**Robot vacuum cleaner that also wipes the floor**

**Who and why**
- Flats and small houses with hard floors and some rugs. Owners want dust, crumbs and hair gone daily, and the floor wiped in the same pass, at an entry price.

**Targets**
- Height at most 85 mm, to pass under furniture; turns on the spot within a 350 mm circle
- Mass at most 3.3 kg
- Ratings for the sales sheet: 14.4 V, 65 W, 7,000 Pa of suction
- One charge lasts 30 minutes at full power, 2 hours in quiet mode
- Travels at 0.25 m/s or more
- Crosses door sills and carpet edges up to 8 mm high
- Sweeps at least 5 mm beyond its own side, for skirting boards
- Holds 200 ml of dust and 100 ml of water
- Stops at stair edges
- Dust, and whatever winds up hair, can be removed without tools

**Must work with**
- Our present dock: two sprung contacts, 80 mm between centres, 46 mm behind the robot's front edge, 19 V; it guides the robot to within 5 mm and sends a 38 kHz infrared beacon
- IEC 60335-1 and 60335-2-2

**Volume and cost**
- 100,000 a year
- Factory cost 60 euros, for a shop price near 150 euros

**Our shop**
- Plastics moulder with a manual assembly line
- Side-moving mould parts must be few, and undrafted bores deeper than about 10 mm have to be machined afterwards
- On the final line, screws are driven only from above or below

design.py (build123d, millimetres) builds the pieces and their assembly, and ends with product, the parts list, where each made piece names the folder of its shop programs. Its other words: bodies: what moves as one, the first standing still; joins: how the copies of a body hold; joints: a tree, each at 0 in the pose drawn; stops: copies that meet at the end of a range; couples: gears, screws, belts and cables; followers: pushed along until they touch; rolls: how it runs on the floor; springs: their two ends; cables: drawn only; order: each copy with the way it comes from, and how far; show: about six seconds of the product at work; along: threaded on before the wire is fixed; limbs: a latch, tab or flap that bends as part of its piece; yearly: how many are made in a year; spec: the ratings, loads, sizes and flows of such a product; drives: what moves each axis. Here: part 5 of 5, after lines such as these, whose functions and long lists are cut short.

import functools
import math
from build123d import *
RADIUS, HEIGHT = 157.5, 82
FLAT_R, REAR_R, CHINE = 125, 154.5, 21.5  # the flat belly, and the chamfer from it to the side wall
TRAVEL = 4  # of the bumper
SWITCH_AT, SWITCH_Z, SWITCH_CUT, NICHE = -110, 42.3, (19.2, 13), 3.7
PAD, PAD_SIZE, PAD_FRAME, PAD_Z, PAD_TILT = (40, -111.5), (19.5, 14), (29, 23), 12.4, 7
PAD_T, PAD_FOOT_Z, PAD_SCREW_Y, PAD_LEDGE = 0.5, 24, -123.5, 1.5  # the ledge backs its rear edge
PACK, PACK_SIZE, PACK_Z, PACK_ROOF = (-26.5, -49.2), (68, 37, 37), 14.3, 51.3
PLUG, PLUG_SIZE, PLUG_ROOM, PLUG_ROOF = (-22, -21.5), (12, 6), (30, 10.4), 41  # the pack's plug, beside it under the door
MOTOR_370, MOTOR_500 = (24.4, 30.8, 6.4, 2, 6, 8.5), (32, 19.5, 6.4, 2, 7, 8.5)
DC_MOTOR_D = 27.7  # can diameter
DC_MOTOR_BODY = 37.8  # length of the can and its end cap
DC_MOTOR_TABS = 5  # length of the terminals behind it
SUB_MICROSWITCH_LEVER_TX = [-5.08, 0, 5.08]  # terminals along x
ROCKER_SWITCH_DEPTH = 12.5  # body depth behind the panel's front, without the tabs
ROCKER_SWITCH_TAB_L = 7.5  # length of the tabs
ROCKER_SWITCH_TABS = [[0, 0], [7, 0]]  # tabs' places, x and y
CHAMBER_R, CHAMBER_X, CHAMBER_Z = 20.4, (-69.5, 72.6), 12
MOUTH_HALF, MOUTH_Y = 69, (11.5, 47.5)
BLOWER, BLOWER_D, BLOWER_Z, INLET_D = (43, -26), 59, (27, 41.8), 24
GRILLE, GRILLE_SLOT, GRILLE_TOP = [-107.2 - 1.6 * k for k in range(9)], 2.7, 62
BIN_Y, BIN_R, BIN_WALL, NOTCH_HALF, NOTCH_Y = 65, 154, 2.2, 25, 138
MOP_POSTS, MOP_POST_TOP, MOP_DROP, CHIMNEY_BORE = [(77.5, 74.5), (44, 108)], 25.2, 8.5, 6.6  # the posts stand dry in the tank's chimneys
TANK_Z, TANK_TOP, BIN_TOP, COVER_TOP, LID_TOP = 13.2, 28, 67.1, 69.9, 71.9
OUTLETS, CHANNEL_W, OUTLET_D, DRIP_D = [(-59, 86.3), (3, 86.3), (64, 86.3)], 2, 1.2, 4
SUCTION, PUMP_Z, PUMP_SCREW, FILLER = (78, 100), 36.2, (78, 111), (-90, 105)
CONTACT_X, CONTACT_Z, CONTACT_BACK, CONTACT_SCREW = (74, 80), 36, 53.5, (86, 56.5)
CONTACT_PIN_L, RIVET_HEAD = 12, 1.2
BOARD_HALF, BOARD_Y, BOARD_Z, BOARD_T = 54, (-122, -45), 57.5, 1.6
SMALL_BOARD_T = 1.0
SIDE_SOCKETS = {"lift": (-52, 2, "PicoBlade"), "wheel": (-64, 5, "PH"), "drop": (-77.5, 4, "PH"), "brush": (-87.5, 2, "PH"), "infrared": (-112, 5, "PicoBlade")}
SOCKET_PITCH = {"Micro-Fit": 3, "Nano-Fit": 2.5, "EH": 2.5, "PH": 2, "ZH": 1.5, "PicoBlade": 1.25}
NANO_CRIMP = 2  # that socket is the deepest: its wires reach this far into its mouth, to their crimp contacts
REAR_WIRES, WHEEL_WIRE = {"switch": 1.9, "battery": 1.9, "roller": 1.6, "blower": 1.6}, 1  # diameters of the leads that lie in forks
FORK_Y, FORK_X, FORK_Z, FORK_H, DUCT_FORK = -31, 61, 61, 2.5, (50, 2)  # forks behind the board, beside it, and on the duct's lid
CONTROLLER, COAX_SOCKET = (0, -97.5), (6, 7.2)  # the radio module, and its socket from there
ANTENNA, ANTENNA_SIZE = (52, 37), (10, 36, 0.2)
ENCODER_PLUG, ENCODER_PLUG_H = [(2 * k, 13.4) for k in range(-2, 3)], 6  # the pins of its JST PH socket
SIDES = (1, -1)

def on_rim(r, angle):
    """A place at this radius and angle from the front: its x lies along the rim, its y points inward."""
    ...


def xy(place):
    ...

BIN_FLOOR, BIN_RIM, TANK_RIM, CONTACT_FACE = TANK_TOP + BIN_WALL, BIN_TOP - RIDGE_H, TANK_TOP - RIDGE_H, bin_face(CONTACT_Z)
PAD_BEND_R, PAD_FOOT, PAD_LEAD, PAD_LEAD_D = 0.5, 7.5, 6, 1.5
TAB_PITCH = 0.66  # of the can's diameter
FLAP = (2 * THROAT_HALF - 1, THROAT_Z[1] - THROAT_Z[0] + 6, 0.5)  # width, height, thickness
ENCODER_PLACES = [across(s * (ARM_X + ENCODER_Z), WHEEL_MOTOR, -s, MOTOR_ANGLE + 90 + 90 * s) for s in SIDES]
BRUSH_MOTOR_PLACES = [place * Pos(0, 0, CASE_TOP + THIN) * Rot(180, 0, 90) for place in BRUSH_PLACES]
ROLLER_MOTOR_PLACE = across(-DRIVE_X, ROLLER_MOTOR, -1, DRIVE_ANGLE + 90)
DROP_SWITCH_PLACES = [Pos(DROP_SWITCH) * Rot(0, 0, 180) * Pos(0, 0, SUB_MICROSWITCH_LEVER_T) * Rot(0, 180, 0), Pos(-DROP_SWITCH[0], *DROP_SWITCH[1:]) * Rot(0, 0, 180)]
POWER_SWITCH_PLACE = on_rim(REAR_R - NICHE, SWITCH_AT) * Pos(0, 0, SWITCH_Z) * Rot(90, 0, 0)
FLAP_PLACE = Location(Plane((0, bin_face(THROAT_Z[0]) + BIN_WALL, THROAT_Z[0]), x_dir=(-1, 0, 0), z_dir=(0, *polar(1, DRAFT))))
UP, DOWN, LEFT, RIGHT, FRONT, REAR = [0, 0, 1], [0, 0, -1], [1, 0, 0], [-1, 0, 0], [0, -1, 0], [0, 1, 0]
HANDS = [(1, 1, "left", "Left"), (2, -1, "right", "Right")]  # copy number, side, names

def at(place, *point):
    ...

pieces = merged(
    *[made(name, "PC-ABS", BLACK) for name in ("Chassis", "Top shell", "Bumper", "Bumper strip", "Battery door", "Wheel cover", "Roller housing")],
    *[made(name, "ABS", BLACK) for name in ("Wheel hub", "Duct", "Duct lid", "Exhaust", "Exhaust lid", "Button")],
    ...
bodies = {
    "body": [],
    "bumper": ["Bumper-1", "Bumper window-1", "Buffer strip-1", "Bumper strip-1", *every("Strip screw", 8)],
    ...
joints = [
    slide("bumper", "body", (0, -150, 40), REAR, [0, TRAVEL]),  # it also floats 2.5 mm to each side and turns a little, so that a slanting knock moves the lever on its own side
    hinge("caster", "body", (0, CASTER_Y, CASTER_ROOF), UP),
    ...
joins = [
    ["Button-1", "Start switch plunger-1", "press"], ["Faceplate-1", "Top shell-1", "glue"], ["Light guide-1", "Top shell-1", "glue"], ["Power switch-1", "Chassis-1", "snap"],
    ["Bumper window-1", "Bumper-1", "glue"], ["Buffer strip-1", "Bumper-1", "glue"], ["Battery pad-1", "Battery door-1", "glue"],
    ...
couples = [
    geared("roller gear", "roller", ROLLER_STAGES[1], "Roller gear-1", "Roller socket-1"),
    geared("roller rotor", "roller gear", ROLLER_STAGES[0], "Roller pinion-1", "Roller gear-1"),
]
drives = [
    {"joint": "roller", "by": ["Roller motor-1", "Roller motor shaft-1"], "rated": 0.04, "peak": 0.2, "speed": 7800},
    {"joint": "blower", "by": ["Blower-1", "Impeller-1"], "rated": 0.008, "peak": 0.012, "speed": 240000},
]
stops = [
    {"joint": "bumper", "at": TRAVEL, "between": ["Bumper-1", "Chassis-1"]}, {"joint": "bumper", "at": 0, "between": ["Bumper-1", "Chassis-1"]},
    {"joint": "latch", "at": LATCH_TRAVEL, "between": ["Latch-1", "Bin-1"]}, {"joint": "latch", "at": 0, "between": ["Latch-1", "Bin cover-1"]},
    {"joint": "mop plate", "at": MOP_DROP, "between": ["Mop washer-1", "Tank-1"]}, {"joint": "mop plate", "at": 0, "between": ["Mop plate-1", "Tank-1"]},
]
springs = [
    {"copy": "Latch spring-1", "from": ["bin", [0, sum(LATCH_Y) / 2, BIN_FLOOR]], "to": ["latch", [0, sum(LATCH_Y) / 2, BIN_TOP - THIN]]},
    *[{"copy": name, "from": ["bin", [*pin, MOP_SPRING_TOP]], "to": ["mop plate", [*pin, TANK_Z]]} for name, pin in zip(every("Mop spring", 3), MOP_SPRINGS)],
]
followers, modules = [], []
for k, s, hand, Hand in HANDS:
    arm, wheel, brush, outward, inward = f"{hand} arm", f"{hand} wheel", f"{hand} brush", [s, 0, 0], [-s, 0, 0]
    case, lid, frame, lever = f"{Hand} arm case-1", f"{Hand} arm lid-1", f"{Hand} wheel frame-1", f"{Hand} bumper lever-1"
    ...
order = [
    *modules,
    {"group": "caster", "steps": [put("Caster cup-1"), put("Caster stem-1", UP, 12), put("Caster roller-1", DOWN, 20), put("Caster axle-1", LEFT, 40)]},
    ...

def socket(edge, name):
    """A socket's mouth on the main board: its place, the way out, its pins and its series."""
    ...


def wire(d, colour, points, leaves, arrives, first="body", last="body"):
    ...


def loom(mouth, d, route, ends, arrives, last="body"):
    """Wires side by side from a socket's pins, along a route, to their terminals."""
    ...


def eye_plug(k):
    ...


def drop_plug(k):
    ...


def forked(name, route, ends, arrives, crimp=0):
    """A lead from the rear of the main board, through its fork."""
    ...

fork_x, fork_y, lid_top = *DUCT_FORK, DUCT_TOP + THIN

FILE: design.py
cables = [
    *forked("battery", [(PLUG[0], PLUG[1] - 0.5, 55)], [(PLUG[0] + 3 * n, PLUG[1], PLUG_ROOF + 7) for n in (-1, 0, 1)], DOWN),
    *loom((Vector(*PLUG, PLUG_ROOF - 17), Vector(DOWN), 3, "Micro-Fit"), REAR_WIRES["battery"], [(PLUG[0], -24.5, 18.5)], [(PLUG[0] + 2 * n, PACK[1] + PACK_SIZE[1] / 2 - 2, 19) for n in (-1, 0, 1)], FRONT),
    *forked("switch", [(-31, -16, 61), (-23, 2, 58), (-22, 17, 48), (-27, 32, 45.5), (-42, 49, 42), (-70, 51.5, 42), (-108, 49, SWITCH_Z)],
            [at(POWER_SWITCH_PLACE, x, y, -ROCKER_SWITCH_DEPTH - ROCKER_SWITCH_TAB_L) for x, y in ROCKER_SWITCH_TABS], [*xy(on_rim(1, SWITCH_AT)), 0]),
    *forked("roller", [(-11, -10, 54), (-16, 2, 48)], [at(ROLLER_MOTOR_PLACE, s * 0.33 * DC_MOTOR_D, 0, -DC_MOTOR_BODY - DC_MOTOR_TABS) for s in SIDES], RIGHT, NANO_CRIMP),
    *forked("blower", [(6, -22.5, 54), (7.5, -22.5, 36), (10, -22.5, 25), (17, -22, 22)], [(BLOWER[0] - 17.5, BLOWER[1] + 2 + 2 * n, 17.5) for n in range(4)], LEFT),
    *loom(socket("rear", "pump"), 1, [(19, -38, 62.5), (30, -24, 63), (fork_x + 0.6, fork_y - 5, lid_top + 1), (fork_x + 0.6, fork_y + 3, lid_top + 1), (66, 16, 63), (74, 30, 59), (77, 45, 44)],
          [(x, CONTACT_FACE - RIVET_HEAD - CONTACT_PIN_L, CONTACT_Z) for x in CONTACT_X], REAR),
    wire(1.1, "black", [(CONTROLLER[0] + COAX_SOCKET[0], CONTROLLER[1] + COAX_SOCKET[1], BOARD_Z + BOARD_T + 3.4), (16, -80, 66.5), (21, -50, 66), (23, -35, 64), (29, -22, 63.2), (fork_x - 1.1, fork_y - 5, lid_top + 1), (fork_x - 1.1, fork_y + 3, lid_top + 1),
                        (ANTENNA[0], ANTENNA[1] - ANTENNA_SIZE[1] / 2 + 3, lid_top + 0.75)], LEFT, REAR),
    *[wire(1, colour, [(x, CONTACT_FACE + BIN_WALL + RIVET_HEAD, CONTACT_Z), (x, 77, 41), (x, 82, 52), (SUCTION[0] + s * 2.5, 89.6, PUMP_Z + 19)], REAR, REAR, "bin", "bin") for x, s, colour in zip(CONTACT_X, (-1, 1), ("red", "black"))],
    *loom(socket("front", "infrared"), 0.8, [(3, -129, 60.5)], eye_plug(0), DOWN),
    *loom(socket("front", "drop"), 0.8, [(14, -128, 58), (16, -132, 48), (11, -137, 40.5), (2, -141, 38)], drop_plug(0), DOWN),
]
pads, pin = socket("front", "pads")[0], Vector(SOCKET_PITCH["EH"] / 2, 0, 0)
cables += [
    wire(1, "red", [pads + pin, (-13, -127, 57.5), (-9, -120, 51.5), (20, -114, 50), (42, -117, 42), (PAD[0] + PAD_LEAD, PAD_SCREW_Y, PAD_FOOT_Z + PAD_T)], FRONT, DOWN),
    wire(1, "black", [pads - pin, (-15, -127, 57.5), (-19, -120, 51.5), (-30, -116, 42), (PAD_LEAD - PAD[0], PAD_SCREW_Y, PAD_FOOT_Z + PAD_T)], FRONT, DOWN),
]
for k, s, hand, _ in HANDS:
    side = lambda *route: [(s * x, y, z) for x, y, z in route]
    cables += [
        *loom(socket(s, "lift"), 0.8, side((63, -48, 64.5), (70, -32, 63.5), (77, -15, 58)), [at(DROP_SWITCH_PLACES[k - 1], x, -4.2, 2.9 - 0.6 * s) for x in SUB_MICROSWITCH_LEVER_TX[:2]], DOWN),
        *loom(socket(s, "wheel"), WHEEL_WIRE, side(*[(FORK_X + x, SIDE_SOCKETS["wheel"][0], FORK_Z) for x in (-2, 2)], (69, -69, 58), (70, -74, 50), (70, -66, 45), (69.5, -58, 47.5), (70.5, -55.5, 53.5)),
              [at(ENCODER_PLACES[k - 1], *pin, SMALL_BOARD_T + ENCODER_PLUG_H) for pin in ENCODER_PLUG], [s, 0, 0], f"{hand} arm"),
        *loom(socket(s, "drop"), 0.8, side((70, -74, 63), (90, -67, 63), (108, -67, 60), (121, -65.5, 53), (129, -61.5, 46.5), (133.3, -53, 42), (136.5, -41, 39)), drop_plug(k), DOWN),
        *loom(socket(s, "brush"), 1, side((66, -87, 62.5), (76, -86.5, 62)), [at(BRUSH_MOTOR_PLACES[k - 1], n * MOTOR_500[0] * TAB_PITCH / 2, 0, -MOTOR_500[1] - 2) for n in SIDES], [s, 0, 0]),
        *loom(socket(s, "infrared"), 0.8, side((60, -115, 61.5)), eye_plug(k), DOWN),
    ]

product = {
    "name": "Robot vacuum cleaner and mop",
    "yearly": 100000,
    "pieces": pieces, "bodies": bodies, "joins": joins, "joints": joints, "stops": stops, "couples": couples, "followers": followers, "springs": springs, "drives": drives, "cables": cables, "order": order,
    "limbs": [{"name": "flap", "of": "Inlet flap-1", "box": [[-30, -1, -1], [30, FLAP[1] - 5, 1]], "at": at(FLAP_PLACE, 0, FLAP[1] - 5, FLAP[2]), "axis": LEFT, "range": [0, 60]}],
    "rolls": {"along": FRONT, "wheels": [["left wheel", "Tyre-1"], ["right wheel", "Tyre-2"], ["caster roller", "Caster roller-1"]]},
    "show": [
        {"move": {"mop plate": MOP_DROP}, "seconds": 0.5},
        {"move": {"roll": 350, "left brush": 1080, "right brush": 1080, "roller": 2160, "blower": -3600}, "seconds": 3, "steady": True},
        {"move": {"bumper": TRAVEL}, "seconds": 0.3},
        {"move": {"bumper": 0, "roll": 150, "left brush": 1800, "right brush": 1800, "roller": 3600, "blower": -6000}, "seconds": 2, "steady": True},
    ],
    "spec": {"size": [None, None, HEIGHT], "grams": 3000, "volts": 14.4, "watts": 65, "flows": [
        {"of": "air", "in": [0, MOUTH_Y[1] - 3, CHAMBER_Z + 2], "out": at(on_rim(REAR_R - 3.5, GRILLE[4]), 0, 0, GRILLE_TOP - 5), "open": {"flap": 60}, "bore": 2},
        {"of": "water", "in": [*FILLER, BIN_TOP - 8], "out": [*OUTLETS[1], TANK_Z - 0.5], "bore": 0.9},
    ]},
}
